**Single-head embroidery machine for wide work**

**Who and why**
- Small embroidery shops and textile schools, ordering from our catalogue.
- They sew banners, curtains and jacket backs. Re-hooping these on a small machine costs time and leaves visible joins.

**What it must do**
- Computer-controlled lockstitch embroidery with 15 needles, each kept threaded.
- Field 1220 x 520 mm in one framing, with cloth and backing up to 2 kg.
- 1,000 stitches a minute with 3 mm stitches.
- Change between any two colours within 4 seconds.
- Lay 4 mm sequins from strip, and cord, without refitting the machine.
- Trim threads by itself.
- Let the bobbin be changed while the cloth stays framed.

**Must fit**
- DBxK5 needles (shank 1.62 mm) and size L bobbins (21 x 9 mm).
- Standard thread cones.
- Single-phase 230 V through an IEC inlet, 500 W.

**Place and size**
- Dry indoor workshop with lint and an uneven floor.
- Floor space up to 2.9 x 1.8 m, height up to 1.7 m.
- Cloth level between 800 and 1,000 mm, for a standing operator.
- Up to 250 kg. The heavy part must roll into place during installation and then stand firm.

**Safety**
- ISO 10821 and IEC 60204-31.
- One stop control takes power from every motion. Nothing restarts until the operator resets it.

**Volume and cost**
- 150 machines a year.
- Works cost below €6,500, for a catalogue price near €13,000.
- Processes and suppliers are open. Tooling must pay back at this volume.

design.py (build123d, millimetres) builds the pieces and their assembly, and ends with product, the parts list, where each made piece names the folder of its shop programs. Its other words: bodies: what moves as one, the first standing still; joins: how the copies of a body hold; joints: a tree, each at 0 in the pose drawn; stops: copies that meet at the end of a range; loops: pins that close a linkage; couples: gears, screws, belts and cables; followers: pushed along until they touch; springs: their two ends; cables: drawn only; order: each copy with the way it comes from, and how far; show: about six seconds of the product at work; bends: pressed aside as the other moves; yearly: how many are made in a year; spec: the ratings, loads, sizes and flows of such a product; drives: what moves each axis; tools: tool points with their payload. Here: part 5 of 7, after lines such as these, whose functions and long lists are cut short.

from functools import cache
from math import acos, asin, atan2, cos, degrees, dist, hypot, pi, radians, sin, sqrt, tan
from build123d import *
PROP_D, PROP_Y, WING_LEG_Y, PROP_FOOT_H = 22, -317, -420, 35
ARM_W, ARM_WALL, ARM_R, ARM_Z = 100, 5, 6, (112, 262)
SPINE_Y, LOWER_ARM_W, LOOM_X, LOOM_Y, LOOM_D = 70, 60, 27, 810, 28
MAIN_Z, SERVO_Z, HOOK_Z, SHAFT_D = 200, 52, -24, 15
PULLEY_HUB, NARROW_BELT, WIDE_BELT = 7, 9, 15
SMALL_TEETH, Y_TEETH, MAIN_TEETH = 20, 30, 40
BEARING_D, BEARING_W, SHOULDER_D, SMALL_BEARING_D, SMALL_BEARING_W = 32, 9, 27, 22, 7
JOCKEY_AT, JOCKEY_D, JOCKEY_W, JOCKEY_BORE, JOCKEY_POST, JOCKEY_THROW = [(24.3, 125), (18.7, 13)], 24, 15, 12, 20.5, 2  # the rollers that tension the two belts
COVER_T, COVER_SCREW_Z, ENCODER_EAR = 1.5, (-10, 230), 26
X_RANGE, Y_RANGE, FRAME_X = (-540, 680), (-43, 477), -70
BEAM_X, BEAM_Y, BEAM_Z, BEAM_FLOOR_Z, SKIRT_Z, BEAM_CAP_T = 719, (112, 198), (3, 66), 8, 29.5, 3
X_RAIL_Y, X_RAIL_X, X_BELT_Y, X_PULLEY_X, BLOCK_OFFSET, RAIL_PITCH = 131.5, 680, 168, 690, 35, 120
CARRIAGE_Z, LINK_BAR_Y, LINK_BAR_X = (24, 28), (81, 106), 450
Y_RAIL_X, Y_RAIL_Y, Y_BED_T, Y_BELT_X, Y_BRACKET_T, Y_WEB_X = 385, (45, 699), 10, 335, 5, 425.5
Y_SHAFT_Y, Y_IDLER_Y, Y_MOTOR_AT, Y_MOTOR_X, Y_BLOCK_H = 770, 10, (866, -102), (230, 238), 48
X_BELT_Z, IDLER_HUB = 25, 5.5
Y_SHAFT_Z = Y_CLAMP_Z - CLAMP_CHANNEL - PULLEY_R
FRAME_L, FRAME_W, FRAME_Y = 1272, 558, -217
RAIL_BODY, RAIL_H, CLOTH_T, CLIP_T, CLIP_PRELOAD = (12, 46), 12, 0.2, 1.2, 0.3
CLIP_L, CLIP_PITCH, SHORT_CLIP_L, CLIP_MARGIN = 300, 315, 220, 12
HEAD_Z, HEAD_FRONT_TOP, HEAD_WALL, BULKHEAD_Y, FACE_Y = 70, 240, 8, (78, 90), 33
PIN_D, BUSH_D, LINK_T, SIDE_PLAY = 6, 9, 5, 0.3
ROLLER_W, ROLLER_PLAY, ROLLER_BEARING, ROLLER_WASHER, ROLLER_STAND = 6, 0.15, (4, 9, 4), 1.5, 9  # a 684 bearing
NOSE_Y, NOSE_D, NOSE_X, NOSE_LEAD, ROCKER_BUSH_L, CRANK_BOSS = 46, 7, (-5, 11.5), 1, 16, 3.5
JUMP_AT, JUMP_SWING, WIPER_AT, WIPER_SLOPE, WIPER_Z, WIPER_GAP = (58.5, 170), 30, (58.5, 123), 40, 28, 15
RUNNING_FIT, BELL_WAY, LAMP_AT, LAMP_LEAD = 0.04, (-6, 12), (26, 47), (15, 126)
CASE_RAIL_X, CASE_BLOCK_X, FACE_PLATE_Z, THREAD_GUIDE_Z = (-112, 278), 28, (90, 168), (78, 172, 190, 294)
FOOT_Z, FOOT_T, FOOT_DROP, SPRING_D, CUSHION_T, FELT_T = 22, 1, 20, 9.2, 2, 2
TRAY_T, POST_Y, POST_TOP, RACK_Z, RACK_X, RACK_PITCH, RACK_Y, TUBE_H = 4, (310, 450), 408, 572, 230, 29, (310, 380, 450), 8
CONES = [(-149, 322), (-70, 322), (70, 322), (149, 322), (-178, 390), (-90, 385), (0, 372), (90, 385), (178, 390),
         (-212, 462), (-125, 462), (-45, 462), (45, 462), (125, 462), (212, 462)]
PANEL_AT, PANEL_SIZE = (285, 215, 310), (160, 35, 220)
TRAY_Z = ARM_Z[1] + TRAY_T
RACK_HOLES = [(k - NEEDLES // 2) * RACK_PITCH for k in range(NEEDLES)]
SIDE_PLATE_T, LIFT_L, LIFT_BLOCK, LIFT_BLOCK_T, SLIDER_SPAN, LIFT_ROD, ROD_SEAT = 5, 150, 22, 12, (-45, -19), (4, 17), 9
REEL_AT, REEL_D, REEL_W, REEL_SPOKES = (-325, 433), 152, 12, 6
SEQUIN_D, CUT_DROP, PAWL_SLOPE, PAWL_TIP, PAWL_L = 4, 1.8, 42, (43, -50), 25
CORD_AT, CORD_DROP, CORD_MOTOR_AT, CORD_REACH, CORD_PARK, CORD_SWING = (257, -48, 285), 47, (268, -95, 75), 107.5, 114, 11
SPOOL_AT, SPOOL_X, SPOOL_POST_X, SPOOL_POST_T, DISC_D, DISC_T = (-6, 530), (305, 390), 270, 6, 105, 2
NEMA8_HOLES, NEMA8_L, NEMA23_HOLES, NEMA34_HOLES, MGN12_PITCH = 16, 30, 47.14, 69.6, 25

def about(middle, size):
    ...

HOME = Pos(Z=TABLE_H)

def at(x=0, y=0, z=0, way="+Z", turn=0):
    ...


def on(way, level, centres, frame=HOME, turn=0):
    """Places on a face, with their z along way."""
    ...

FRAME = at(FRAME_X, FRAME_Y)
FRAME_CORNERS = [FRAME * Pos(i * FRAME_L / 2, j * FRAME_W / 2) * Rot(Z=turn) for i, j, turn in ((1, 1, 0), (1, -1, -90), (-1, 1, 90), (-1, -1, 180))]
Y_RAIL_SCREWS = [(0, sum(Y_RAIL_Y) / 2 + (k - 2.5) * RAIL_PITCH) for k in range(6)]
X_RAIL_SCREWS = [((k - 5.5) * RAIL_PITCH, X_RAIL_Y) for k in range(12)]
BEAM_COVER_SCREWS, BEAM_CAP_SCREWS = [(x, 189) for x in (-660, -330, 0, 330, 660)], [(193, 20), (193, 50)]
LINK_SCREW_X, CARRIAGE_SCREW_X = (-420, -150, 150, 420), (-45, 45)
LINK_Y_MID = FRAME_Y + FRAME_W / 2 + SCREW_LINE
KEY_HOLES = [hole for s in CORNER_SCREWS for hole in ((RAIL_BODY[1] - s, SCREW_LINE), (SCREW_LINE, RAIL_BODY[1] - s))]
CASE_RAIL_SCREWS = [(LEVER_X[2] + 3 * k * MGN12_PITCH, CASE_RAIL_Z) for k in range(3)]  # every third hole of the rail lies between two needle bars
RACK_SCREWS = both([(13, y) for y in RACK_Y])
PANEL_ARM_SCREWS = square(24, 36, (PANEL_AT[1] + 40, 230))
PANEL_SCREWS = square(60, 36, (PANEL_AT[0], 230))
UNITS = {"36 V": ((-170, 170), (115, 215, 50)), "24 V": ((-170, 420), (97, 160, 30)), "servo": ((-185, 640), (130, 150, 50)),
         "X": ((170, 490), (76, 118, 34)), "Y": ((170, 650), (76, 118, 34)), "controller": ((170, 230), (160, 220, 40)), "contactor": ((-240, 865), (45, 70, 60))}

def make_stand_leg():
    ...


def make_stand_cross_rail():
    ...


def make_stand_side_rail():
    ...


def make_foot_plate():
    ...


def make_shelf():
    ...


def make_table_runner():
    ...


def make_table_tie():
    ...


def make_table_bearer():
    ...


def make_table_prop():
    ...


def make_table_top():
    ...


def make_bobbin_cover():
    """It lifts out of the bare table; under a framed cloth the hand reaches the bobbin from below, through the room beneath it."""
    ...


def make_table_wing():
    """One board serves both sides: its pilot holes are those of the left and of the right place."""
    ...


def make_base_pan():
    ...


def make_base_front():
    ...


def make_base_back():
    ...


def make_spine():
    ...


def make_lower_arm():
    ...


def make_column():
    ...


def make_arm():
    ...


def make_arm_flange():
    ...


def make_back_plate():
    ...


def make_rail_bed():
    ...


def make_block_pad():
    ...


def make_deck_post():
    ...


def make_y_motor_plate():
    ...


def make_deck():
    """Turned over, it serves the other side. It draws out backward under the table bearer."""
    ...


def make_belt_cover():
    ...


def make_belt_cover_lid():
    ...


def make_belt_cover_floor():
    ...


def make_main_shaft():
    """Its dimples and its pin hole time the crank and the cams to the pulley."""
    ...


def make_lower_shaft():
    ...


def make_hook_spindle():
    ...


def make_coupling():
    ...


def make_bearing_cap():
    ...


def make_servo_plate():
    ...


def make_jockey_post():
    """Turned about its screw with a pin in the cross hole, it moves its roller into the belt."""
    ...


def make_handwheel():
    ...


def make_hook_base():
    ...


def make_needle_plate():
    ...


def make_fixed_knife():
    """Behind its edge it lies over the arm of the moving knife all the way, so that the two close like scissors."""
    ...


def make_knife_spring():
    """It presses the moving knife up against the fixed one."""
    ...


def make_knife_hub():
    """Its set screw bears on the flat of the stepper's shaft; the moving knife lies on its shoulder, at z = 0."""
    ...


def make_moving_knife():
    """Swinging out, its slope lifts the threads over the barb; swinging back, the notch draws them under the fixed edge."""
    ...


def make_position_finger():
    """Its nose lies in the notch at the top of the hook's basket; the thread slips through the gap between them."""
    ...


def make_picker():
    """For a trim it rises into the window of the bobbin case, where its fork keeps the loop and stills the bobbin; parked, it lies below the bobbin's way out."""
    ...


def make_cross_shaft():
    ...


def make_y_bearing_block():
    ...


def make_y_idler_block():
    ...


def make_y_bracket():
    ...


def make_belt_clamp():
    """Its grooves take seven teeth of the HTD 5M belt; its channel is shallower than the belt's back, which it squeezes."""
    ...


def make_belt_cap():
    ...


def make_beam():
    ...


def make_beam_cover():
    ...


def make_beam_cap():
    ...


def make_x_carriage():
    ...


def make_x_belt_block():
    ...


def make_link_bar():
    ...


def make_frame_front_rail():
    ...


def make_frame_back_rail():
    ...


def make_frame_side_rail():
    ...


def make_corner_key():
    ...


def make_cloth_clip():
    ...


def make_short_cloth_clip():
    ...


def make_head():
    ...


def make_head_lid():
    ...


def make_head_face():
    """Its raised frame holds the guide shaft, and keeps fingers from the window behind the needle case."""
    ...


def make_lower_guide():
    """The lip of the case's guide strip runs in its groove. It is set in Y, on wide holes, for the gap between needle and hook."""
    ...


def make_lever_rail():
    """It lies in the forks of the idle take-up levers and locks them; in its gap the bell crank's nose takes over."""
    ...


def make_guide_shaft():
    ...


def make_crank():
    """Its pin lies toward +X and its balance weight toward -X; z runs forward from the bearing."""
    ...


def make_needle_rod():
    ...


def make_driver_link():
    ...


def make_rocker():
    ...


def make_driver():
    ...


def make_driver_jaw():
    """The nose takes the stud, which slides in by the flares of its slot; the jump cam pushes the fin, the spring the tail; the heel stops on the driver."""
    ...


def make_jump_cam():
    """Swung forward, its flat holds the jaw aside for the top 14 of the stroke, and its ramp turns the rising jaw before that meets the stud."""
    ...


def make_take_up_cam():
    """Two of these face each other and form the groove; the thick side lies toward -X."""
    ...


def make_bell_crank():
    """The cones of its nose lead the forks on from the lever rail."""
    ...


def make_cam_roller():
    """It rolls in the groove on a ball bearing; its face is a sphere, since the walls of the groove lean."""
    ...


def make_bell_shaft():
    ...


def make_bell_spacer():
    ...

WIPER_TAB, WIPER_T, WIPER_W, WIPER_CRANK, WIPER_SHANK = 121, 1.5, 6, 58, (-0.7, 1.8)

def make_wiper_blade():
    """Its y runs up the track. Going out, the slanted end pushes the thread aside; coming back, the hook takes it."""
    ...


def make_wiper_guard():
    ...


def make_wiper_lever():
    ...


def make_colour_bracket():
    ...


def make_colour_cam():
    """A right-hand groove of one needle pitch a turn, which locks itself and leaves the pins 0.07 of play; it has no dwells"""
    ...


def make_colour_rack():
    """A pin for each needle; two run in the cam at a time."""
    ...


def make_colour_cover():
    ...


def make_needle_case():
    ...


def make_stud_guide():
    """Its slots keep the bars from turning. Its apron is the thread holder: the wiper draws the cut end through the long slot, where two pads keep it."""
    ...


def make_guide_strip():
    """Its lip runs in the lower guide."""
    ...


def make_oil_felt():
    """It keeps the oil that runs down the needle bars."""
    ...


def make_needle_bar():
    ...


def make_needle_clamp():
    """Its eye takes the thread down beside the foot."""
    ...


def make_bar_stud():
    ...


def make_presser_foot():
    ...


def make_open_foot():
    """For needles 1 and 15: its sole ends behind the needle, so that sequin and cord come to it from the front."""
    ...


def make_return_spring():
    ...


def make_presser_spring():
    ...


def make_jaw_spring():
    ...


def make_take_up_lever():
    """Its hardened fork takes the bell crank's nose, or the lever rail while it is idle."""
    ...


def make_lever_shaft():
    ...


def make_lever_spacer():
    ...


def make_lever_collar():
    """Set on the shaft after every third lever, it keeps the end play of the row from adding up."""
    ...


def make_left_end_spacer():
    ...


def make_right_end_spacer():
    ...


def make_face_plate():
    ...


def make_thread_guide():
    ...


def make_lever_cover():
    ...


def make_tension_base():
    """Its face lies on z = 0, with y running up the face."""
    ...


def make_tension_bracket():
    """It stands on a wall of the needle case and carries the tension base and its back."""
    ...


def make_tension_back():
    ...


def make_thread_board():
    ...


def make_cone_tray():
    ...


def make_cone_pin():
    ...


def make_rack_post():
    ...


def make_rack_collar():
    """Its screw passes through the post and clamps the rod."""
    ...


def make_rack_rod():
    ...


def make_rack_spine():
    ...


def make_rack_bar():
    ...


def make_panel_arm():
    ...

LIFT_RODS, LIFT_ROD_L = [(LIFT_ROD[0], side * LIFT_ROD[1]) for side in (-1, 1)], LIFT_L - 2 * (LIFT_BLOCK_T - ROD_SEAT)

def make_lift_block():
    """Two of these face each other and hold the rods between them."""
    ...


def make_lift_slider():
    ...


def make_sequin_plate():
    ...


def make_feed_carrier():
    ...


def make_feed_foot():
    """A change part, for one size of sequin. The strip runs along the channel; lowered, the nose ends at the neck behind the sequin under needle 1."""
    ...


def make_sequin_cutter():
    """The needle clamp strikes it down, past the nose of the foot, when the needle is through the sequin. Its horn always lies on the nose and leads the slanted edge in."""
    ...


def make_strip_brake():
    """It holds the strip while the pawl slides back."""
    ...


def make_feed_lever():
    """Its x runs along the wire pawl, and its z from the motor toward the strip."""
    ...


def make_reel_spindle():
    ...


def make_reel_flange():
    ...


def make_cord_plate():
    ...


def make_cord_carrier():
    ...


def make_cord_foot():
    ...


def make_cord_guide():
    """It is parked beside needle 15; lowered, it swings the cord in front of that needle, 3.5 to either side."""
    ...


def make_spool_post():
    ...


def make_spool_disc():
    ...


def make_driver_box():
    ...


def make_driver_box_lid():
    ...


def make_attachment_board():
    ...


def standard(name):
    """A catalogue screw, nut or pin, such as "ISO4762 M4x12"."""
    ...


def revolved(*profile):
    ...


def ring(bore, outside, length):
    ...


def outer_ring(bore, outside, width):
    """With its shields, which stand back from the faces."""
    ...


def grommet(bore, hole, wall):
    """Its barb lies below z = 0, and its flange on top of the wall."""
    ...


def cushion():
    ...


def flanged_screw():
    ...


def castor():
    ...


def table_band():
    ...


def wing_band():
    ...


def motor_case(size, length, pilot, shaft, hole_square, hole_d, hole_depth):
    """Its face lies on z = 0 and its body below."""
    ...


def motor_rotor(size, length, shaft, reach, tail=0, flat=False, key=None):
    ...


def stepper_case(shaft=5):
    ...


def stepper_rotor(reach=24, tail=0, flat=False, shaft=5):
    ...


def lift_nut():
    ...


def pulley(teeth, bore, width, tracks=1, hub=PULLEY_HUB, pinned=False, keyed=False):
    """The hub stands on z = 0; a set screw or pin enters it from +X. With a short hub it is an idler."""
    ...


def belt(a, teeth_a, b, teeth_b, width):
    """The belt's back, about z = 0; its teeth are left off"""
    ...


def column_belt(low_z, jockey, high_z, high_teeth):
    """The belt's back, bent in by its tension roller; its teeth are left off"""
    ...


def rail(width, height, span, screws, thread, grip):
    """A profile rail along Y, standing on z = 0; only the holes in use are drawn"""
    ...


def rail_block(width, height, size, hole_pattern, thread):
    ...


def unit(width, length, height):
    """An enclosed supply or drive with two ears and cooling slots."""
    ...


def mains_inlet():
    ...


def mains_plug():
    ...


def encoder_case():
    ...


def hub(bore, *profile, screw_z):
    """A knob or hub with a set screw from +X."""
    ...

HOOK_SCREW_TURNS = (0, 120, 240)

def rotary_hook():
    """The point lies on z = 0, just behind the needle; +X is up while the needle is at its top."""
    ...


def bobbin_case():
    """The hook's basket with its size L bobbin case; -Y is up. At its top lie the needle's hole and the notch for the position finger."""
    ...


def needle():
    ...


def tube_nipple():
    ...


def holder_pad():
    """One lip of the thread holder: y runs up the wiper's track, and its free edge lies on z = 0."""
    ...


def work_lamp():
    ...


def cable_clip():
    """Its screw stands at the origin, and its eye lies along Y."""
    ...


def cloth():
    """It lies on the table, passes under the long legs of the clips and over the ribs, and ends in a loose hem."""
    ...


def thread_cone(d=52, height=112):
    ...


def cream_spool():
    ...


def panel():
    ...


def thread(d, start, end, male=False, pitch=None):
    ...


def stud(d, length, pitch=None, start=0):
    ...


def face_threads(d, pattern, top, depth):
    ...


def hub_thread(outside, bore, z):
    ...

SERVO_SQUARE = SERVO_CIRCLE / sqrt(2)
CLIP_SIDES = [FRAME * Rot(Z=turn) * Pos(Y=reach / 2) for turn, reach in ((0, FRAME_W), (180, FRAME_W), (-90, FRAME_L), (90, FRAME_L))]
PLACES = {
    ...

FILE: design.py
    "Beam cap screw": on("+X", BEAM_X + BEAM_CAP_T, BEAM_CAP_SCREWS) + on("-X", -BEAM_X - BEAM_CAP_T, BEAM_CAP_SCREWS),
    "Frame back rail": [FRAME * Pos(Y=FRAME_W / 2)],
    "Frame front rail": [FRAME * Rot(Z=180) * Pos(Y=FRAME_W / 2)],
    "Frame side rail": [FRAME * Rot(Z=turn) * Pos(Y=FRAME_L / 2) for turn in (-90, 90)],
    "Corner key": FRAME_CORNERS,
    "Corner screw": [place for corner in FRAME_CORNERS for place in on("+Z", RAIL_H, KEY_HOLES, corner)],
    "Link bar": [at(FRAME_X)],
    "Link bar screw": on("+Z", CARRIAGE_Z[0], [(FRAME_X + x, LINK_Y_MID) for x in LINK_SCREW_X]),
    "Frame screw": on("+Z", CARRIAGE_Z[1], [(FRAME_X + x, LINK_Y_MID) for x in CARRIAGE_SCREW_X]),
    "Cloth": [FRAME],
    "Cloth clip": [side * Pos((k - 1.5) * CLIP_PITCH) for side in CLIP_SIDES[:2] for k in range(4)] + [side * Pos(way * (CLIP_MARGIN - (FRAME_W - CLIP_L) / 2)) for side, way in zip(CLIP_SIDES[2:], (1, -1))],
    "Short cloth clip": [side * Pos(way * ((FRAME_W - SHORT_CLIP_L) / 2 - CLIP_MARGIN)) for side, way in zip(CLIP_SIDES[2:], (1, -1))],
    # Thread stand and panel
    "Cone tray": [HOME],
    "Cone pin": on("+Z", TRAY_Z, CONES),
    "Cone pin screw": on("-Z", ARM_Z[1], [centre for k, centre in enumerate(CONES) if k not in (0, 5)]),
    "Cone pin knob": on("-Z", ARM_Z[1], [CONES[0], CONES[5]]),

    "Post stud": on("+Z", TRAY_Z + 11, [(0, y) for y in POST_Y]),
    "Rack post": on("+Z", TRAY_Z, [(0, y) for y in POST_Y]),
    "Rack collar": on("+Z", POST_TOP, [(0, y) for y in POST_Y]),
    "Rack rod": on("+Z", 0, [(0, y) for y in POST_Y]),
    "Rack rod screw": on("+X", 13, [(y, POST_TOP - 7) for y in POST_Y]),
    "Rack spine": [HOME],
    "Rack spine screw": on("+Z", RACK_Z, [(0, y) for y in POST_Y]),
    "Rack bar": [at(0, y, RACK_Z) for y in RACK_Y],
    "Rack bar screw": on("+Z", RACK_Z + 3, RACK_SCREWS),
    "Pre-tensioner": on("-Y", RACK_Y[0] - 12, [(x, RACK_Z + 22) for x in RACK_HOLES]),
    "Red cone": on("+Z", TRAY_Z, CONES[0:1]),
    "Black cone": on("+Z", TRAY_Z, CONES[1:2]),
    "Blue cone": on("+Z", TRAY_Z, CONES[2:4]),
    "Pink cone": on("+Z", TRAY_Z, [CONES[4], CONES[13]]),
    "Violet cone": on("+Z", TRAY_Z, CONES[5:6]),
    "Green cone": on("+Z", TRAY_Z, CONES[6:7]),
    "Orange cone": on("+Z", TRAY_Z, CONES[7:9]),
    "Cream spool": on("+Z", TRAY_Z, CONES[9:10]),
    "Tan cone": on("+Z", TRAY_Z, CONES[10:12]),
    "White cone": on("+Z", TRAY_Z, [CONES[12], CONES[14]]),
    "Panel arm": [HOME],
    "Panel arm screw": on("+X", ARM_W / 2 + 5, PANEL_ARM_SCREWS),
    "Touch panel": [at(*PANEL_AT)],
    "Panel screw": on("+Y", PANEL_AT[1] + 5, PANEL_SCREWS),
    "Stop button": [at(*PANEL_AT) * Pos(0, -PANEL_SIZE[1] / 2, PANEL_SIZE[2] / 2)],
}


def every(*names):
    """The copies of these pieces; a name with its number stands for itself."""
    return [copy for name in names for copy in ([f"{name}-{k + 1}" for k in range(len(PLACES[name]))] if name in PLACES else [name])]


def some(name, *numbers):
    return [f"{name}-{k}" for k in numbers]


def copies(name, piece):
    return [place * piece for place in PLACES[name]]


if __name__ == "__main__":
    assembly = Compound(children=[
        *copies("Stand leg", make_stand_leg()),  # Stand leg
        *copies("Stand cross rail", make_stand_cross_rail()),  # Stand cross rail
        *copies("Stand side rail", make_stand_side_rail()),  # Stand side rail
        *copies("Foot plate", make_foot_plate()),  # Foot plate
        *copies("Levelling foot", revolved((80, 0), (80, 10), (36, 24), (12, 26), (12, 125))),  # Levelling foot
        *copies("Foot lock nut", standard("ISO4032 M12")),  # Foot lock nut
        *copies("Castor", castor()),  # Castor
        *copies("Shelf", make_shelf()),  # Shelf
        *copies("Shelf bolt", standard("ISO4762 M8x16")),  # Shelf bolt
        *copies("Shelf nut", standard("ISO4032 M8")),  # Shelf nut
        *copies("Base pan", make_base_pan()),  # Base pan
        *copies("Base front", make_base_front()),  # Base front
        *copies("Base back", make_base_back()),  # Base back
        *copies("Spine", make_spine()),  # Spine
        *copies("Rail bed", make_rail_bed()),  # Rail bed
        *copies("Block pad", make_block_pad()),  # Block pad
        *copies("Deck post", make_deck_post()),  # Deck post
        *copies("Y motor plate", make_y_motor_plate()),  # Y motor plate
        *copies("Column", make_column()),  # Column
        *copies("Lower arm", make_lower_arm()),  # Lower arm
        *copies("Arm", make_arm()),  # Arm
        *copies("Arm flange", make_arm_flange()),  # Arm flange
        *copies("Back plate", make_back_plate()),  # Back plate
        *copies("Base bolt", standard("ISO4762 M8x16")),  # Base bolt
        *copies("Base nut", standard("ISO4032 M8")),  # Base nut
        *copies("Y rail", rail(15, 15, Y_RAIL_Y, tuple(y for _, y in Y_RAIL_SCREWS), 4, 9.7)),  # Y rail
        *copies("Y rail screw", standard("ISO4762 M4x16")),  # Y rail screw
        *copies("Y block", rail_block(15, 15, (34, 61.4, 28), (26, 26), 4)),  # Y block
        *copies("Y buffer", revolved((5, -5), (5, 0), (16, 0), (16, 16))),  # Y buffer
        *copies("Y home sensor", revolved((5, -5), (5, 0), (12, 0), (12, 36.5))),  # Y home sensor
        *copies("Y bearing block", make_y_bearing_block()),  # Y bearing block
        *copies("Y bearing screw", standard("ISO4762 M6x55")),  # Y bearing screw
        *copies("Y bearing outer", outer_ring(20.5, BEARING_D, BEARING_W)),  # Y bearing outer
        *copies("Y bearing inner", ring(SHAFT_D, 20.4, BEARING_W)),  # Y bearing inner
        *copies("Cross shaft", make_cross_shaft()),  # Cross shaft
        *copies("Y pulley", pulley(SMALL_TEETH, SHAFT_D, WIDE_BELT, pinned=True)),  # Y pulley
        *copies("Y reducer pulley", pulley(Y_TEETH, SHAFT_D, WIDE_BELT, pinned=True)),  # Y reducer pulley
        *copies("Y pulley pin", ring(1.8, 3.06, 24)),  # Y pulley pin
        *copies("Y motor", motor_case(86, 120, 73, 14, NEMA34_HOLES, 6.5, 10)),  # Y motor
        *copies("Y motor rotor", motor_rotor(86, 120, 14, 36, key=-90)),  # Y motor rotor
        *copies("Y motor screw", standard("ISO4762 M6x30")),  # Y motor screw
        *copies("Y motor washer", ring(6.4, 17, 3)),  # Y motor washer
        *copies("Y motor nut", standard("ISO4032 M6")),  # Y motor nut
        *copies("Y motor pulley", pulley(SMALL_TEETH, 14, WIDE_BELT, keyed=True)),  # Y motor pulley
        *copies("Y motor pulley screw", standard("ISO4026 M4x4")),  # Y motor pulley screw
        *copies("Y motor belt", belt(Y_MOTOR_AT, SMALL_TEETH, (Y_SHAFT_Y, Y_SHAFT_Z), Y_TEETH, WIDE_BELT)),  # Y motor belt
        *copies("Y idler block", make_y_idler_block()),  # Y idler block
        *copies("Y idler block screw", standard("ISO4762 M6x50")),  # Y idler block screw
        *copies("Y idler block washer", ring(6.4, 17, 3)),  # Y idler block washer
        *copies("Idler", pulley(SMALL_TEETH, 10.04, WIDE_BELT, hub=IDLER_HUB)),  # Idler
        *copies("Idler axle", revolved((8, -13), (8, 0), (10, 0), (10, 25), (16, 25), (16, 32))),  # Idler axle
        *copies("Y belt", belt((Y_IDLER_Y, Y_SHAFT_Z), SMALL_TEETH, (Y_SHAFT_Y, Y_SHAFT_Z), SMALL_TEETH, WIDE_BELT)),  # Y belt
        *copies("Y bracket", make_y_bracket()),  # Y bracket
        *copies("Y bracket screw", standard("ISO4762 M4x10")),  # Y bracket screw
        *copies("Belt clamp", make_belt_clamp()),  # Belt clamp
        *copies("Belt cap", make_belt_cap()),  # Belt cap
        *copies("Belt clamp screw", standard("ISO4762 M4x16")),  # Belt clamp screw
        *copies("Motor supply", unit(*UNITS["36 V"][1])),  # Motor supply
        *copies("Control supply", unit(*UNITS["24 V"][1])),  # Control supply
        *copies("Servo drive", unit(*UNITS["servo"][1])),  # Servo drive
        *copies("Stepper drive", unit(*UNITS["X"][1])),  # Stepper drive
        *copies("Controller", unit(*UNITS["controller"][1])),  # Controller
        *copies("Contactor", unit(*UNITS["contactor"][1])),  # Contactor
        *copies("Unit screw", standard("ISO4762 M4x6")),  # Unit screw
        *copies("Earth screw", standard("ISO4762 M5x6")),  # Earth screw
        *copies("Earth lug", ring(5.3, 10, 1)),  # Earth lug
        *copies("Cable gland", standard("GLAND M16")),  # Cable gland
        *copies("Cable clip", cable_clip()),  # Cable clip
        *copies("Cable clip screw", standard("ISO7380 M4x6")),  # Cable clip screw
        *copies("Loom grommet", grommet(24, LOOM_D, ARM_WALL)),  # Loom grommet
        *copies("Mains inlet", mains_inlet()),  # Mains inlet
        *copies("Inlet screw", standard("ISO7380 M3x8")),  # Inlet screw
        *copies("Mains plug", mains_plug()),  # Mains plug
        *copies("Deck", make_deck()),  # Deck
        *copies("Deck screw", standard("ISO7380 M6x12")),  # Deck screw
        *copies("Bearer spacer", ring(6.4, 12, 2)),  # Bearer spacer
        *copies("Hook base", make_hook_base()),  # Hook base
        *copies("Hook base screw", standard("ISO4762 M5x45")),  # Hook base screw
        *copies("Hook bearing outer", outer_ring(12.6, SMALL_BEARING_D, SMALL_BEARING_W)),  # Hook bearing outer
        *copies("Hook bearing inner", ring(8, 12.5, SMALL_BEARING_W)),  # Hook bearing inner
        *copies("Hook spindle", make_hook_spindle()),  # Hook spindle
        *copies("Coupling", make_coupling()),  # Coupling
        *copies("Coupling screw", standard("ISO4027 M4x8")),  # Coupling screw
        *copies("Rotary hook", rotary_hook()),  # Rotary hook
        *copies("Hook screw", standard("ISO4026 M4x5")),  # Hook screw
        *copies("Bobbin case", bobbin_case()),  # Bobbin case
        *copies("Position finger", make_position_finger()),  # Position finger
        *copies("Position finger screw", standard("ISO7380 M3x8")),  # Position finger screw
        *copies("Picker", make_picker()),  # Picker
        *copies("Picker screw", standard("ISO4026 M3x5")),  # Picker screw
        *copies("Picker motor", motor_case(20, NEMA8_L, 15, 4, NEMA8_HOLES, 2.2, NEMA8_L)),  # Picker motor
        *copies("Picker rotor", motor_rotor(20, NEMA8_L, 4, 17)),  # Picker rotor
        *copies("Picker motor screw", standard("ISO4762 M2x35")),  # Picker motor screw
        *copies("Knife motor", stepper_case()),  # Knife motor
        *copies("Knife rotor", stepper_rotor(47.6, flat=True)),  # Knife rotor
        *copies("Knife motor screw", standard("ISO4762 M3x45")),  # Knife motor screw
        *copies("Knife hub", make_knife_hub()),  # Knife hub
        *copies("Knife hub screw", standard("ISO4026 M3x4")),  # Knife hub screw
        *copies("Moving knife", make_moving_knife()),  # Moving knife
        *copies("Knife spring", make_knife_spring()),  # Knife spring
        *copies("Knife spring screw", standard("ISO7380 M3x6")),  # Knife spring screw
        *copies("Fixed knife", make_fixed_knife()),  # Fixed knife
        *copies("Needle plate", make_needle_plate()),  # Needle plate
        *copies("Needle plate screw", standard("ISO10642 M3x10")),  # Needle plate screw
        *copies("Lower shaft", make_lower_shaft()),  # Lower shaft
        *copies("Head", make_head()),  # Head
        *copies("Head screw", standard("ISO4762 M6x80")),  # Head screw
        *copies("Head dowel", standard("ISO2338 4x12")),  # Head dowel
        *copies("Head grommet", grommet(16, 20, HEAD_WALL)),  # Head grommet
        *copies("Colour grommet", grommet(6, 9, 6)),  # Colour grommet
        *copies("Shaft bearing outer", outer_ring(20.5, BEARING_D, BEARING_W)),  # Shaft bearing outer
        *copies("Shaft bearing inner", ring(SHAFT_D, 20.4, BEARING_W)),  # Shaft bearing inner
        *copies("Bearing keeper", flanged_screw()),  # Bearing keeper
        *copies("Main shaft", make_main_shaft()),  # Main shaft
        *copies("Take-up cam", make_take_up_cam()),  # Take-up cam
        *copies("Take-up cam screw", standard("ISO4027 M4x12")),  # Take-up cam screw
        *copies("Bell crank", make_bell_crank()),  # Bell crank
        *copies("Cam roller", make_cam_roller()),  # Cam roller
        *copies("Roller bearing outer", ring(5.7, *ROLLER_BEARING[1:])),  # Roller bearing outer
        *copies("Roller bearing inner", ring(ROLLER_BEARING[0], 5.6, ROLLER_BEARING[2])),  # Roller bearing inner
        *copies("Roller spacer", ring(4.1, 5.5, ROLLER_STAND - ROLLER_BEARING[2] / 2)),  # Roller spacer
        *copies("Roller washer", ring(4.1, 5.5, ROLLER_WASHER)),  # Roller washer
        *copies("Roller screw", standard("ISO7380 M4x20")),  # Roller screw
        *copies("Bell shaft", make_bell_shaft()),  # Bell shaft
        *copies("Bell spacer", make_bell_spacer()),  # Bell spacer
        *copies("Bell crank screw", standard("ISO4026 M3x4")),  # Bell crank screw
        *copies("Crank", make_crank()),  # Crank
        *copies("Crank screw", standard("ISO4027 M5x12")),  # Crank screw
        *copies("Link pin", standard("ISO2338 6x12")),  # Link pin
        *copies("Needle rod", make_needle_rod()),  # Needle rod
        *copies("Rocker", make_rocker()),  # Rocker
        *copies("Driver link", make_driver_link()),  # Driver link
        *copies("Link bush", ring(PIN_D + RUNNING_FIT, BUSH_D + 0.03, LINK_T)),  # Link bush
        *copies("Rocker pin", standard("ISO2338 6x24")),  # Rocker pin
        *copies("Rocker bush", ring(PIN_D + RUNNING_FIT, BUSH_D + 0.03, ROCKER_BUSH_L)),  # Rocker bush
        *copies("Head face", make_head_face()),  # Head face
        *copies("Head face screw", standard("ISO4762 M4x12")),  # Head face screw
        *copies("Head lid", make_head_lid()),  # Head lid
        *copies("Head lid screw", standard("ISO7380 M3x6")),  # Head lid screw
        *copies("Guide shaft", make_guide_shaft()),  # Guide shaft
        *copies("Guide shaft screw", standard("ISO4026 M4x16")),  # Guide shaft screw
        *copies("Driver", make_driver()),  # Driver
        *copies("Driver jaw", make_driver_jaw()),  # Driver jaw
        *copies("Jaw spring", make_jaw_spring()),  # Jaw spring
        *copies("Jump motor", stepper_case()),  # Jump motor
        *copies("Jump rotor", stepper_rotor()),  # Jump rotor
        *copies("Jump motor screw", standard("ISO4762 M3x45")),  # Jump motor screw
        *copies("Jump cam", make_jump_cam()),  # Jump cam
        *copies("Jump cam screw", standard("ISO4026 M3x5")),  # Jump cam screw
        *copies("Wiper blade", make_wiper_blade()),  # Wiper blade
        *copies("Wiper stud", revolved((4.2, -WIPER_T), (3, 0.6 - WIPER_T), (3, 0), (4, 0), (4, 7), (3.4, 7.3))),  # Wiper stud
        *copies("Wiper guard", make_wiper_guard()),  # Wiper guard
        *copies("Wiper guard screw", standard("ISO7380 M3x10")),  # Wiper guard screw
        *copies("Wiper motor", stepper_case()),  # Wiper motor
        *copies("Wiper rotor", stepper_rotor()),  # Wiper rotor
        *copies("Wiper motor spacer", ring(3.2, 6, WIPER_GAP)),  # Wiper motor spacer
        *copies("Wiper motor screw", standard("ISO4762 M3x60")),  # Wiper motor screw
        *copies("Wiper lever", make_wiper_lever()),  # Wiper lever
        *copies("Wiper lever screw", standard("ISO4026 M3x4")),  # Wiper lever screw
        *copies("Case block", rail_block(12, 8, (27, 34.7, 13), (20, 15), 3)),  # Case block
        *copies("Case block screw", standard("ISO4762 M3x8")),  # Case block screw
        *copies("Lower guide", make_lower_guide()),  # Lower guide
        *copies("Lower guide screw", standard("ISO4762 M4x20")),  # Lower guide screw
        *copies("Lever rail", make_lever_rail()),  # Lever rail
        *copies("Lever rail screw", standard("ISO10642 M4x12")),  # Lever rail screw
        *copies("Work lamp", work_lamp()),  # Work lamp
        *copies("Work lamp screw", standard("ISO7380 M3x12")),  # Work lamp screw
        *copies("Bearing cap", make_bearing_cap()),  # Bearing cap
        *copies("Bearing cap screw", standard("ISO4762 M4x20")),  # Bearing cap screw
        *copies("Servo plate", make_servo_plate()),  # Servo plate
        *copies("Servo plate screw", standard("ISO4762 M5x25")),  # Servo plate screw
        *copies("Servo motor", motor_case(60, 110, 50, 14, SERVO_SQUARE, 5.5, 7)),  # Servo motor
        *copies("Servo rotor", motor_rotor(60, 110, 14, 30, key=180)),  # Servo rotor
        *copies("Servo screw", standard("ISO4762 M5x12")),  # Servo screw
        *copies("Servo pulley", pulley(SMALL_TEETH, 14, NARROW_BELT, 2, keyed=True)),  # Servo pulley
        *copies("Main pulley", pulley(MAIN_TEETH, SHAFT_D, NARROW_BELT, pinned=True)),  # Main pulley
        *copies("Hook pulley", pulley(SMALL_TEETH, SHAFT_D, NARROW_BELT, pinned=True)),  # Hook pulley
        *copies("Servo pulley screw", standard("ISO4026 M4x4")),  # Servo pulley screw
        *copies("Column pulley pin", ring(1.8, 3.06, 24)),  # Column pulley pin
        *copies("Main belt", column_belt(SERVO_Z, JOCKEY_AT[0], MAIN_Z, MAIN_TEETH)),  # Main belt
        *copies("Hook belt", column_belt(HOOK_Z, JOCKEY_AT[1], SERVO_Z, SMALL_TEETH)),  # Hook belt
        *copies("Jockey post", make_jockey_post()),  # Jockey post
        *copies("Jockey roller", ring(JOCKEY_BORE, JOCKEY_D, JOCKEY_W)),  # Jockey roller
        *copies("Jockey washer", ring(5.3, 15, 1.2)),  # Jockey washer
        *copies("Jockey screw", standard("ISO4762 M5x45")),  # Jockey screw
        *copies("Belt cover", make_belt_cover()),  # Belt cover
        *copies("Belt cover lid", make_belt_cover_lid()),  # Belt cover lid
        *copies("Belt cover floor", make_belt_cover_floor()),  # Belt cover floor
        *copies("Encoder nut", standard("CLINCH M3")),  # Encoder nut
        *copies("Belt cover screw", standard("ISO7380 M4x8")),  # Belt cover screw
        *copies("Encoder grommet", grommet(6, 10, COVER_T)),  # Encoder grommet
        *copies("Shaft encoder", encoder_case()),  # Shaft encoder
        *copies("Encoder hub", hub(SHAFT_D, (24, 0.5), (24, 27), screw_z=23.5)),  # Encoder hub
        *copies("Encoder screw", standard("ISO7380 M3x6")),  # Encoder screw
        *copies("Handwheel", make_handwheel()),  # Handwheel
        *copies("Shaft end screw", standard("ISO4026 M4x5")),  # Shaft end screw
        *copies("Colour bracket", make_colour_bracket()),  # Colour bracket
        *copies("Colour bracket screw", standard("ISO4762 M5x20")),  # Colour bracket screw
        *copies("Colour cam", make_colour_cam()),  # Colour cam
        *copies("Colour cam journal", standard("ISO2338 8x26")),  # Colour cam journal
        *copies("Colour cam screw", standard("ISO4026 M4x5")),  # Colour cam screw
        *copies("Colour bearing outer", outer_ring(12.6, SMALL_BEARING_D, SMALL_BEARING_W)),  # Colour bearing outer
        *copies("Colour bearing inner", ring(8, 12.5, SMALL_BEARING_W)),  # Colour bearing inner
        *copies("Colour motor", stepper_case()),  # Colour motor
        *copies("Colour rotor", stepper_rotor(tail=34)),  # Colour rotor
        *copies("Colour motor screw", standard("ISO4762 M3x45")),  # Colour motor screw
        *copies("Colour cover", make_colour_cover()),  # Colour cover
        *copies("Colour cover screw", standard("ISO7380 M4x8")),  # Colour cover screw
        *copies("Colour knob", hub(5, (16, 0), (16, 8), (28, 8), (28, 17), (25, 19), screw_z=4)),  # Colour knob
        *copies("Colour knob screw", standard("ISO4026 M4x5")),  # Colour knob screw
        *copies("Case rail", rail(12, 8, CASE_RAIL_X, tuple(x for x, _ in CASE_RAIL_SCREWS), 4, 0)),  # Case rail
        *copies("Needle case", make_needle_case()),  # Needle case
        *copies("Case rail screw", standard("ISO4762 M4x16")),  # Case rail screw
        *copies("Colour rack", make_colour_rack()),  # Colour rack
        *copies("Colour rack screw", standard("ISO10642 M3x16")),  # Colour rack screw
        *copies("Stud guide", make_stud_guide()),  # Stud guide
        *copies("Stud guide screw", standard("ISO7380 M3x8")),  # Stud guide screw
        *copies("Holder pad", holder_pad()),  # Holder pad
        *copies("Guide strip", make_guide_strip()),  # Guide strip
        *copies("Guide strip screw", standard("ISO10642 M3x16")),  # Guide strip screw
        *copies("Needle bar", make_needle_bar()),  # Needle bar
        *copies("Bar stud", make_bar_stud()),  # Bar stud
        *copies("Bar stud screw", standard("ISO4026 M4x5")),  # Bar stud screw
        *copies("Bar cushion", cushion()),  # Bar cushion
        *copies("Foot cushion", ring(7.1, 11, CUSHION_T)),  # Foot cushion
        *copies("Oil felt", make_oil_felt()),  # Oil felt
        *copies("Presser foot", make_presser_foot()),  # Presser foot
        *copies("Open foot", make_open_foot()),  # Open foot
        *copies("Presser spring", make_presser_spring()),  # Presser spring
        *copies("Return spring", make_return_spring()),  # Return spring
        *copies("Bar cap screw", flanged_screw()),  # Bar cap screw
        *copies("Needle clamp", make_needle_clamp()),  # Needle clamp
        *copies("Needle", needle()),  # Needle
        *copies("Needle screw", standard("ISO4026 M3x8")),  # Needle screw
        *copies("Take-up lever", make_take_up_lever()),  # Take-up lever
        *copies("Lever spacer", make_lever_spacer()),  # Lever spacer
        *copies("Lever collar", make_lever_collar()),  # Lever collar
        *copies("Lever collar screw", standard("ISO4026 M3x4")),  # Lever collar screw
        *copies("Left end spacer", make_left_end_spacer()),  # Left end spacer
        *copies("Right end spacer", make_right_end_spacer()),  # Right end spacer
        *copies("Lever shaft", make_lever_shaft()),  # Lever shaft
        *copies("Lever shaft screw", standard("ISO4026 M3x10")),  # Lever shaft screw
        *copies("Face plate", make_face_plate()),  # Face plate
        *copies("Face plate screw", standard("ISO7380 M3x8")),  # Face plate screw
        *copies("Thread guide", make_thread_guide()),  # Thread guide
        *copies("Thread guide screw", standard("ISO7380 M3x8")),  # Thread guide screw
        *copies("Lever cover", make_lever_cover()),  # Lever cover
        *copies("Lever cover screw", standard("ISO7380 M3x8")),  # Lever cover screw
        *copies("Tension bracket", make_tension_bracket()),  # Tension bracket
        *copies("Tension bracket screw", standard("ISO7380 M4x12")),  # Tension bracket screw
        *copies("Tension base", make_tension_base()),  # Tension base
        *copies("Tube nipple", tube_nipple()),  # Tube nipple
        *copies("Tension base screw", standard("ISO7380 M3x10")),  # Tension base screw
        *copies("Tensioner", revolved((4, -9), (4, 0), (23, 0), (23, 2), (17, 4), (20, 6), (9, 7), (9, 13), (14, 13), (12, 24), (10, 25))),  # Tensioner
        *copies("Thread wheel", revolved((4, -9), (4, 0), (24, 0), (24, 2), (18, 4), (22, 6), (13, 8), (11, 18), (9, 19))),  # Thread wheel
        *copies("Thread board", make_thread_board()),  # Thread board
        *copies("Thread board screw", standard("TAPPING 2.2x6.5")),  # Thread board screw
        *copies("Tension back", make_tension_back()),  # Tension back
        *copies("Tension back screw", standard("ISO7380 M3x6")),  # Tension back screw
        *copies("Tension grommet", grommet(6, 10, 1)),  # Tension grommet
        *copies("Lift block", make_lift_block()),  # Lift block
        *copies("Lift rod", revolved((5, 0), (6, 0.5), (6, LIFT_ROD_L - 0.5), (5, LIFT_ROD_L))),  # Lift rod
        *copies("Cord lift stop", ring(6.2, 10, LIFT_L - LIFT_BLOCK_T + SLIDER_SPAN[0] - CORD_DROP)),  # Cord lift stop
        *copies("Lift slider", make_lift_slider()),  # Lift slider
        *copies("Lift motor", stepper_case(8)),  # Lift motor
        *copies("Lift screw", stepper_rotor(LIFT_L - 2, shaft=8)),  # Lift screw
        *copies("Lift nut", lift_nut()),  # Lift nut
        *copies("Lift nut screw", standard("ISO7380 M3x10")),  # Lift nut screw
        *copies("Lift motor screw", standard("ISO4762 M3x45")),  # Lift motor screw
        *copies("Lift block screw", standard("ISO10642 M4x12")),  # Lift block screw
        *copies("Carrier screw", standard("ISO10642 M4x12")),  # Carrier screw
        *copies("Sequin plate", make_sequin_plate()),  # Sequin plate
        *copies("Cord plate", make_cord_plate()),  # Cord plate
        *copies("Side plate screw", standard("ISO4762 M5x12")),  # Side plate screw
        *copies("Feed carrier", make_feed_carrier()),  # Feed carrier
        *copies("Feed foot", make_feed_foot()),  # Feed foot
        *copies("Feed foot screw", standard("ISO4762 M4x12")),  # Feed foot screw
        *copies("Sequin cutter", make_sequin_cutter()),  # Sequin cutter
        *copies("Cutter screw", standard("ISO7380 M3x6")),  # Cutter screw
        *copies("Strip brake", make_strip_brake()),  # Strip brake
        *copies("Strip brake screw", standard("ISO7380 M3x6")),  # Strip brake screw
        *copies("Feed motor", stepper_case()),  # Feed motor
        *copies("Feed rotor", stepper_rotor(tail=14)),  # Feed rotor
        *copies("Feed motor screw", standard("ISO4762 M3x45")),  # Feed motor screw
        *copies("Feed knob", hub(5, (26, 0), (26, 9), (14, 10), (13, 13), screw_z=4.5)),  # Feed knob
        *copies("Feed knob screw", standard("ISO4026 M4x8")),  # Feed knob screw
        *copies("Feed lever", make_feed_lever()),  # Feed lever
        *copies("Feed lever screw", standard("ISO4026 M3x5")),  # Feed lever screw
        *copies("Feed pawl", revolved((0.8, 0), (0.8, PAWL_L - 1), (0.5, PAWL_L))),  # Feed pawl
        *copies("Feed stop", standard("ISO2338 4x35")),  # Feed stop
        *copies("Reel spindle", make_reel_spindle()),  # Reel spindle
        *copies("Reel spindle screw", standard("ISO7380 M5x16")),  # Reel spindle screw
        *copies("Reel flange", make_reel_flange()),  # Reel flange
        *copies("Sequin roll", ring(10.4, REEL_D - 14, REEL_W - 4)),  # Sequin roll
        *copies("Reel retainer", revolved((5, -10), (5, 0), (20, 0), (20, 7), (17, 9))),  # Reel retainer
        *copies("Cord carrier", make_cord_carrier()),  # Cord carrier
        *copies("Cord foot", make_cord_foot()),  # Cord foot
        *copies("Cord foot screw", standard("ISO4762 M4x12")),  # Cord foot screw
        *copies("Cord motor", stepper_case()),  # Cord motor
        *copies("Cord rotor", stepper_rotor()),  # Cord rotor
        *copies("Cord motor screw", standard("ISO4762 M3x45")),  # Cord motor screw
        *copies("Cord guide", make_cord_guide()),  # Cord guide
        *copies("Cord guide screw", standard("ISO4026 M3x5")),  # Cord guide screw
        *copies("Cord guide stop", standard("ISO2338 4x20")),  # Cord guide stop
        *copies("Spool post", make_spool_post()),  # Spool post
        *copies("Spool post screw", standard("ISO7380 M4x10")),  # Spool post screw
        *copies("Spool rod", standard("ROD M8x165")),  # Spool rod
        *copies("Spool nut", standard("ISO4032 M8")),  # Spool nut
        *copies("Spool disc", make_spool_disc()),  # Spool disc
        *copies("Spool sleeve", ring(8.4, 12, SPOOL_X[1] - SPOOL_X[0])),  # Spool sleeve
        *copies("Cord spool", ring(12.4, 36, SPOOL_X[1] - SPOOL_X[0] - 0.6)),  # Cord spool
        *copies("Driver box", make_driver_box()),  # Driver box
        *copies("Driver box screw", standard("ISO7380 M4x10")),  # Driver box screw
        *copies("Attachment board", make_attachment_board()),  # Attachment board
        *copies("Attachment board screw", standard("TAPPING 2.2x6.5")),  # Attachment board screw
        *copies("Driver box lid", make_driver_box_lid()),  # Driver box lid
        *copies("Box lid screw", standard("TAPPING 2.9x9.5")),  # Box lid screw
        *copies("Table runner", make_table_runner()),  # Table runner
        *copies("Table tie", make_table_tie()),  # Table tie
        *copies("Table bearer", make_table_bearer()),  # Table bearer
        *copies("Bearer screw", standard("ISO7380 M6x12")),  # Bearer screw
        *copies("Table prop", make_table_prop()),  # Table prop
        *copies("Prop screw", standard("ISO4762 M8x16")),  # Prop screw
        *copies("Prop foot", revolved((60, 0), (60, 8), (24, 20), (8, 22), (8, PROP_FOOT_H + 16))),  # Prop foot
        *copies("Prop lock nut", standard("ISO4032 M8")),  # Prop lock nut
        *copies("Table top", make_table_top()),  # Table top
        *copies("Bobbin cover", make_bobbin_cover()),  # Bobbin cover
        *copies("Table edge band", table_band()),  # Table edge band
        *copies("Table wing", make_table_wing()),  # Table wing
        *copies("Wing edge band", wing_band()),  # Wing edge band
        *copies("Table screw", standard("TAPPING 4.2x16")),  # Table screw
        *copies("Beam", make_beam()),  # Beam
        *copies("Beam screw", standard("ISO4762 M5x10")),  # Beam screw
        *copies("X rail", rail(15, 10, about(0, 2 * X_RAIL_X), tuple(x for x, _ in X_RAIL_SCREWS), 3, 5.5)),  # X rail
        *copies("X rail screw", standard("ISO4762 M3x10")),  # X rail screw
        *copies("X block", rail_block(15, 10, (32, 58.8, 16), (25, 25), 3)),  # X block
        *copies("X buffer", revolved((5, -5), (5, 0), (16, 0), (16, 16))),  # X buffer
        *copies("X home sensor", revolved((5, -5), (5, 0), (12, 0), (12, 14))),  # X home sensor
        *copies("Sensor grommet", grommet(5, 8, BEAM_FLOOR_Z - BEAM_Z[0])),  # Sensor grommet
        *copies("X motor", motor_case(57, 100, 38.1, 10, NEMA23_HOLES, 4.5, 5)),  # X motor
        *copies("X motor rotor", motor_rotor(57, 100, 10, 25, key=180)),  # X motor rotor
        *copies("X motor screw", standard("ISO4762 M4x10")),  # X motor screw
        *copies("X pulley", pulley(SMALL_TEETH, 10, WIDE_BELT, keyed=True)),  # X pulley
        *copies("X pulley screw", standard("ISO4026 M4x6")),  # X pulley screw
        *copies("X belt", belt((-X_PULLEY_X, X_BELT_Y), SMALL_TEETH, (X_PULLEY_X, X_BELT_Y), SMALL_TEETH, WIDE_BELT)),  # X belt
        *copies("X idler washer", ring(8.4, 24, 2)),  # X idler washer
        *copies("X idler nut", standard("ISO4035 M8")),  # X idler nut
        *copies("X carriage", make_x_carriage()),  # X carriage
        *copies("X carriage screw", standard("ISO4762 M3x8")),  # X carriage screw
        *copies("X belt block", make_x_belt_block()),  # X belt block
        *copies("X belt block screw", standard("ISO4762 M3x20")),  # X belt block screw
        *copies("X clamp screw", standard("ISO7380 M4x10")),  # X clamp screw
        *copies("Beam cover", make_beam_cover()),  # Beam cover
        *copies("Beam cover screw", standard("ISO10642 M3x8")),  # Beam cover screw
        *copies("Beam cap", make_beam_cap()),  # Beam cap
        *copies("Beam cap screw", standard("ISO7380 M4x10")),  # Beam cap screw
        *copies("Frame back rail", make_frame_back_rail()),  # Frame back rail
        *copies("Frame front rail", make_frame_front_rail()),  # Frame front rail
        *copies("Frame side rail", make_frame_side_rail()),  # Frame side rail
        *copies("Corner key", make_corner_key()),  # Corner key
        *copies("Corner screw", standard("ISO7380 M4x8")),  # Corner screw
        *copies("Link bar", make_link_bar()),  # Link bar
        *copies("Link bar screw", standard("ISO10642 M4x16")),  # Link bar screw
        *copies("Frame screw", standard("ISO4762 M5x12")),  # Frame screw
        *copies("Cloth", cloth()),  # Cloth
        *copies("Cloth clip", make_cloth_clip()),  # Cloth clip
        *copies("Short cloth clip", make_short_cloth_clip()),  # Short cloth clip
        *copies("Cone tray", make_cone_tray()),  # Cone tray
        *copies("Cone pin", make_cone_pin()),  # Cone pin
        *copies("Cone pin screw", standard("ISO10642 M4x12")),  # Cone pin screw
        *copies("Cone pin knob", revolved((4, -12), (4, 0), (11, 0), (11, 10), (22, 12), (22, 19), (18, 21))),  # Cone pin knob
        *copies("Post stud", standard("ISO4026 M6x20")),  # Post stud
        *copies("Rack post", make_rack_post()),  # Rack post
        *copies("Rack collar", make_rack_collar()),  # Rack collar
        *copies("Rack rod", make_rack_rod()),  # Rack rod
        *copies("Rack rod screw", standard("ISO4026 M4x8")),  # Rack rod screw
        *copies("Rack spine", make_rack_spine()),  # Rack spine
        *copies("Rack spine screw", standard("ISO10642 M5x16")),  # Rack spine screw
        *copies("Rack bar", make_rack_bar()),  # Rack bar
        *copies("Rack bar screw", standard("ISO7380 M4x8")),  # Rack bar screw
        *copies("Pre-tensioner", revolved((4, -4), (4, 0), (16, 0), (16, 3), (7, 4), (7, 11), (15, 12), (14, 22), (11, 24))),  # Pre-tensioner
        *copies("Red cone", thread_cone()),  # Red cone
        *copies("Black cone", thread_cone()),  # Black cone
        *copies("Blue cone", thread_cone()),  # Blue cone
        *copies("Pink cone", thread_cone()),  # Pink cone
        *copies("Violet cone", thread_cone()),  # Violet cone
        *copies("Green cone", thread_cone()),  # Green cone
        *copies("Orange cone", thread_cone()),  # Orange cone
        *copies("Cream spool", cream_spool()),  # Cream spool
        *copies("Tan cone", thread_cone()),  # Tan cone
        *copies("White cone", thread_cone()),  # White cone
        *copies("Panel arm", make_panel_arm()),  # Panel arm
        *copies("Panel arm screw", standard("ISO4762 M5x10")),  # Panel arm screw
        *copies("Touch panel", panel()),  # Touch panel
        *copies("Panel screw", standard("ISO4762 M4x12")),  # Panel screw
        *copies("Stop button", revolved((16, -20), (16, 0), (20, 0), (20, 8), (30, 9), (30, 15), (22, 19))),  # Stop button
    ])


# ================================================================ The product
def bought(name, **facts):
    return {"bought": name, **facts}


def made(folder, material, finish, **facts):
    return {"folder": folder, "material": material, "finish": finish, **facts}


MOTOR, ROTOR = dict(finish="black paint", material="steel"), dict(finish="steel", material="steel")
PULLEY, BELT = dict(finish="aluminium", material="aluminium"), dict(finish="black rubber", material="rubber")
UNIT, CONE = dict(finish="zinc steel", material="steel"), dict(material="PP", grams=120, prop=True)
GROMMET = dict(finish="black rubber", material="rubber EPDM")
SERVO = "servo motor 200 W, 0.64 N m, 3000 rpm, 60 mm face, with encoder"
Y_MOTOR = "closed-loop stepper motor NEMA 34, 6.5 N m, 5 A, with encoder"
X_MOTOR = "closed-loop stepper motor NEMA 23, 3 N m, 4 A, with encoder and keyed 10 mm shaft"
STEPPER_NAME = "stepper motor NEMA 17, 0.4 N m, 1.2 A"
HEAD_STEPPER = STEPPER_NAME + ", with absolute encoder"
FLANGED_SCREW = bought("flanged button screw ISO 7380-2 M4 x 6, thread lock", finish="blackened steel", material="steel", threads=stud(4, 6))
PICKER_STEPPER = "stepper motor NEMA 8, 0.02 N m, 0.6 A, with absolute encoder"
LIFT_MOTOR = "stepper motor NEMA 17, 0.4 N m, 1.2 A, with lead screw Tr8x2 and nut"

PIECES = {
    # Stand
    "Stand leg": made("stand_leg", "mild steel S235", "#e4e3dd paint"),
    "Stand cross rail": made("stand_cross_rail", "mild steel S235", "#e4e3dd paint"),
    "Stand side rail": made("stand_side_rail", "mild steel S235", "#e4e3dd paint"),
    "Foot plate": made("foot_plate", "mild steel S235", "#e4e3dd paint"),
    "Levelling foot": bought("levelling foot M12, 80 across", finish="black rubber", material="steel", grams=270, threads=stud(12, 95, start=125)),
    "Foot lock nut": bought("ISO4032 M12"),
    "Castor": bought("swivel castor 54, stem M12", finish="black plastic", material="steel", grams=260, threads=stud(12, 12, start=12)),
    "Shelf": made("shelf", "steel DC01", "#e4e3dd paint"),
    "Shelf bolt": bought("ISO4762 M8x16"),
    "Shelf nut": bought("ISO4032 M8"),
    # Body
    "Base pan": made("base_pan", "mild steel S235", "#e4e3dd paint"),
    "Base front": made("base_front", "mild steel S235", "#e4e3dd paint"),

    "Base back": made("base_back", "mild steel S235", "#e4e3dd paint"),
    "Spine": made("spine", "mild steel S235", "#e4e3dd paint"),
    "Rail bed": made("rail_bed", "mild steel S235", "#e4e3dd paint"),
    "Block pad": made("block_pad", "mild steel S235", "#e4e3dd paint"),
    "Deck post": made("deck_post", "mild steel S235", "#e4e3dd paint"),
    "Y motor plate": made("y_motor_plate", "mild steel S235", "#e4e3dd paint"),
    "Column": made("column", "mild steel S235", "#e4e3dd paint"),
    "Lower arm": made("lower_arm", "mild steel S235", "#e4e3dd paint"),
    "Arm": made("arm", "mild steel S235", "#e4e3dd paint"),
    "Arm flange": made("arm_flange", "mild steel S235", "#e4e3dd paint"),
    "Back plate": made("back_plate", "mild steel S235", "#e4e3dd paint"),
    "Base bolt": bought("ISO4762 M8x16"),
    "Base nut": bought("ISO4032 M8"),
    # Y drive
    "Y rail": bought("profile rail HGR15 with HGH15CA block", finish="steel", material="steel", grams=950),
    "Y rail screw": bought("ISO4762 M4x16"),
    "Y block": bought("profile rail HGR15 with HGH15CA block", finish="steel", material="steel", grams=180, threads=face_threads(4, (26, 26), 28, 5.5)),
    "Y buffer": bought("rubber buffer 16 x 16, M5", finish="black rubber", material="rubber", grams=6, threads=stud(5, 5)),
    "Y home sensor": bought("inductive home switch 24 V, 4 mm range", finish="black plastic", grams=15, threads=stud(5, 5)),
    "Y bearing block": made("y_bearing_block", "aluminium 6061-T6", "aluminium"),
    "Y bearing screw": bought("ISO4762 M6x55"),
    "Y bearing outer": bought("BEARING 6002"),
    "Y bearing inner": bought("BEARING 6002"),
    "Cross shaft": made("cross_shaft", "steel C45", "steel"),
    "Y pulley": bought("timing pulley HTD 5M, 20 teeth, 15 wide, bore 15", **PULLEY, grams=36),
    "Y reducer pulley": bought("timing pulley HTD 5M, 30 teeth, 15 wide, bore 15", **PULLEY, grams=82),
    "Y pulley pin": bought("spring pin ISO 8752 3 x 24", finish="blackened steel", material="spring steel"),
    "Y motor": bought(Y_MOTOR, **MOTOR, grams=2700),
    "Y motor rotor": bought(Y_MOTOR, **ROTOR, grams=1000),
    "Y motor screw": bought("ISO4762 M6x30"),
    "Y motor washer": bought("thick washer ISO 7349 M6", finish="zinc steel", material="steel"),
    "Y motor nut": bought("ISO4032 M6"),
    "Y motor pulley": bought("timing pulley HTD 5M, 20 teeth, 15 wide, bore 14 with keyway", **PULLEY, grams=38, threads=hub_thread(24, 14, 3.5)),
    "Y motor pulley screw": bought("ISO4026 M4x4"),
    "Y motor belt": bought("toothed belt HTD 320-5M, 15 wide", **BELT, grams=18),
    "Y idler block": made("y_idler_block", "aluminium 6061-T6", "aluminium"),
    "Y idler block screw": bought("ISO4762 M6x50"),
    "Y idler block washer": bought("thick washer ISO 7349 M6", finish="zinc steel", material="steel"),
    "Idler": bought("idler HTD 5M, 20 teeth, 15 wide, with ball bearings, bore 10", **PULLEY, grams=40),
    "Idler axle": bought("shoulder screw ISO 7379 10 x 25, M8", finish="blackened steel", material="steel", threads=stud(8, 13)),
    "Y belt": bought("toothed belt HTD 1620-5M, 15 wide", **BELT, grams=90),
    "Y bracket": made("y_bracket", "mild steel S235", "zinc steel"),
    "Y bracket screw": bought("ISO4762 M4x10"),
    "Belt clamp": made("belt_clamp", "aluminium 6061-T6", "aluminium"),
    "Belt cap": made("belt_cap", "mild steel S235", "zinc steel"),
    "Belt clamp screw": bought("ISO4762 M4x16"),
    # Electrics in the base
    "Motor supply": bought("power supply 90-240 V to 36 V 9.7 A, 350 W", **UNIT, grams=900),
    "Control supply": bought("power supply 90-240 V to 24 V 6.5 A, 150 W", **UNIT, grams=480),
    "Servo drive": bought("servo drive 90-240 V, 200 W, 5 A peak", **UNIT, grams=900),
    "Stepper drive": bought("closed-loop stepper drive 36 V, 7 A peak", **UNIT, grams=280),
    "Controller": bought("embroidery controller 24 V with five stepper outputs of 1.5 A on a supply of their own", **UNIT, grams=950),
    "Contactor": bought("contactor, 3 poles 9 A and an auxiliary contact, coil 24 V", finish="grey plastic", grams=230),
    "Unit screw": bought("ISO4762 M4x6"),
    "Earth screw": bought("ISO4762 M5x6"),
    "Earth lug": bought("ring terminal M5 for the earth wire", finish="brass", material="copper"),
    "Cable gland": bought("GLAND M16"),
    "Cable clip": bought("cable clip 10, for M4", finish="black plastic", material="PA6"),
    "Cable clip screw": bought("ISO7380 M4x6"),
    "Loom grommet": bought("cable grommet 24 x 28 x 5", **GROMMET),
    "Mains inlet": bought("mains inlet IEC C14 with switch, 6.3 A fuse and filter", finish="black plastic", grams=70),
    "Inlet screw": bought("ISO7380 M3x8"),
    "Mains plug": bought("mains cord 10 A with IEC C13 connector and strain relief", finish="black plastic", material="PVC", grams=30),
    "Deck": made("deck", "steel DC01", "#e4e3dd paint"),
    "Deck screw": bought("ISO7380 M6x12"),
    "Bearer spacer": bought("spacer ring 6.4 x 12 x 2", finish="zinc steel", material="steel"),
    # Hook and trimmer
    "Hook base": made("hook_base", "aluminium 6061-T6", "aluminium"),
    "Hook base screw": bought("ISO4762 M5x45"),
    "Hook bearing outer": bought("BEARING 608"),
    "Hook bearing inner": bought("BEARING 608"),
    "Hook spindle": made("hook_spindle", "hardened shaft steel", "steel"),
    "Coupling": made("coupling", "free-cutting steel 11SMnPb30", "blackened steel"),
    "Coupling screw": bought("cone-point set screw ISO 4027 M4 x 8", finish="blackened steel", material="steel", threads=stud(4, 6)),
    "Rotary hook": bought("rotary hook with bobbin case, size L", finish="chrome", material="steel", grams=38,
        threads=[thread(4, *[(r * cos(radians(turn)), r * sin(radians(turn)), 23.5) for r in (9, 4)]) for turn in HOOK_SCREW_TURNS]),
    "Hook screw": bought("ISO4026 M4x5"),
    "Bobbin case": bought("rotary hook with bobbin case, size L", finish="chrome", material="steel", grams=22),
    "Position finger": made("position_finger", "steel DC01", "blackened steel"),
    "Position finger screw": bought("ISO7380 M3x8"),
    "Picker": made("picker", "free-cutting steel 11SMnPb30", "chrome"),
    "Picker screw": bought("ISO4026 M3x5"),
    "Picker motor": bought(PICKER_STEPPER, **MOTOR, grams=48),
    "Picker rotor": bought(PICKER_STEPPER, **ROTOR, grams=14),
    "Picker motor screw": bought("ISO4762 M2x35"),
    "Knife motor": bought(HEAD_STEPPER + " and long shaft", **MOTOR, grams=220),
    "Knife rotor": bought(HEAD_STEPPER + " and long shaft", **ROTOR, grams=75),
    "Knife motor screw": bought("ISO4762 M3x45"),
    "Knife hub": made("knife_hub", "free-cutting steel 11SMnPb30", "blackened steel"),
    "Knife hub screw": bought("ISO4026 M3x4"),
    "Moving knife": made("moving_knife", "spring steel", "steel"),
    "Knife spring": made("knife_spring", "spring steel", "steel", flexible=True),
    "Knife spring screw": bought("ISO7380 M3x6"),
    "Fixed knife": made("fixed_knife", "spring steel", "steel"),
    "Needle plate": made("needle_plate", "steel C45", "chrome"),
    "Needle plate screw": bought("ISO10642 M3x10"),
    "Lower shaft": made("lower_shaft", "hardened shaft steel", "steel"),
    # Head
    "Head": made("head", "aluminium A356", "#e4e3dd paint"),
    "Head screw": bought("ISO4762 M6x80"),
    "Head dowel": bought("ISO2338 4x12"),
    "Head grommet": bought("cable grommet 16 x 20 x 8", **GROMMET),
    "Colour grommet": bought("cable grommet 6 x 9 x 6", **GROMMET),
    "Shaft bearing outer": bought("BEARING 6002"),
    "Shaft bearing inner": bought("BEARING 6002"),
    "Bearing keeper": FLANGED_SCREW,
    "Main shaft": made("main_shaft", "hardened shaft steel", "steel"),
    "Take-up cam": made("take_up_cam", "alloy steel 42CrMo4", "blackened steel"),
    "Take-up cam screw": bought("cone-point set screw ISO 4027 M4 x 12", finish="blackened steel", material="steel", threads=stud(4, 10)),
    "Bell crank": made("bell_crank", "alloy steel 42CrMo4", "blackened steel"),
    "Cam roller": made("cam_roller", "bearing steel 100Cr6", "steel"),
    "Roller bearing outer": bought("BEARING 684"),
    "Roller bearing inner": bought("BEARING 684"),
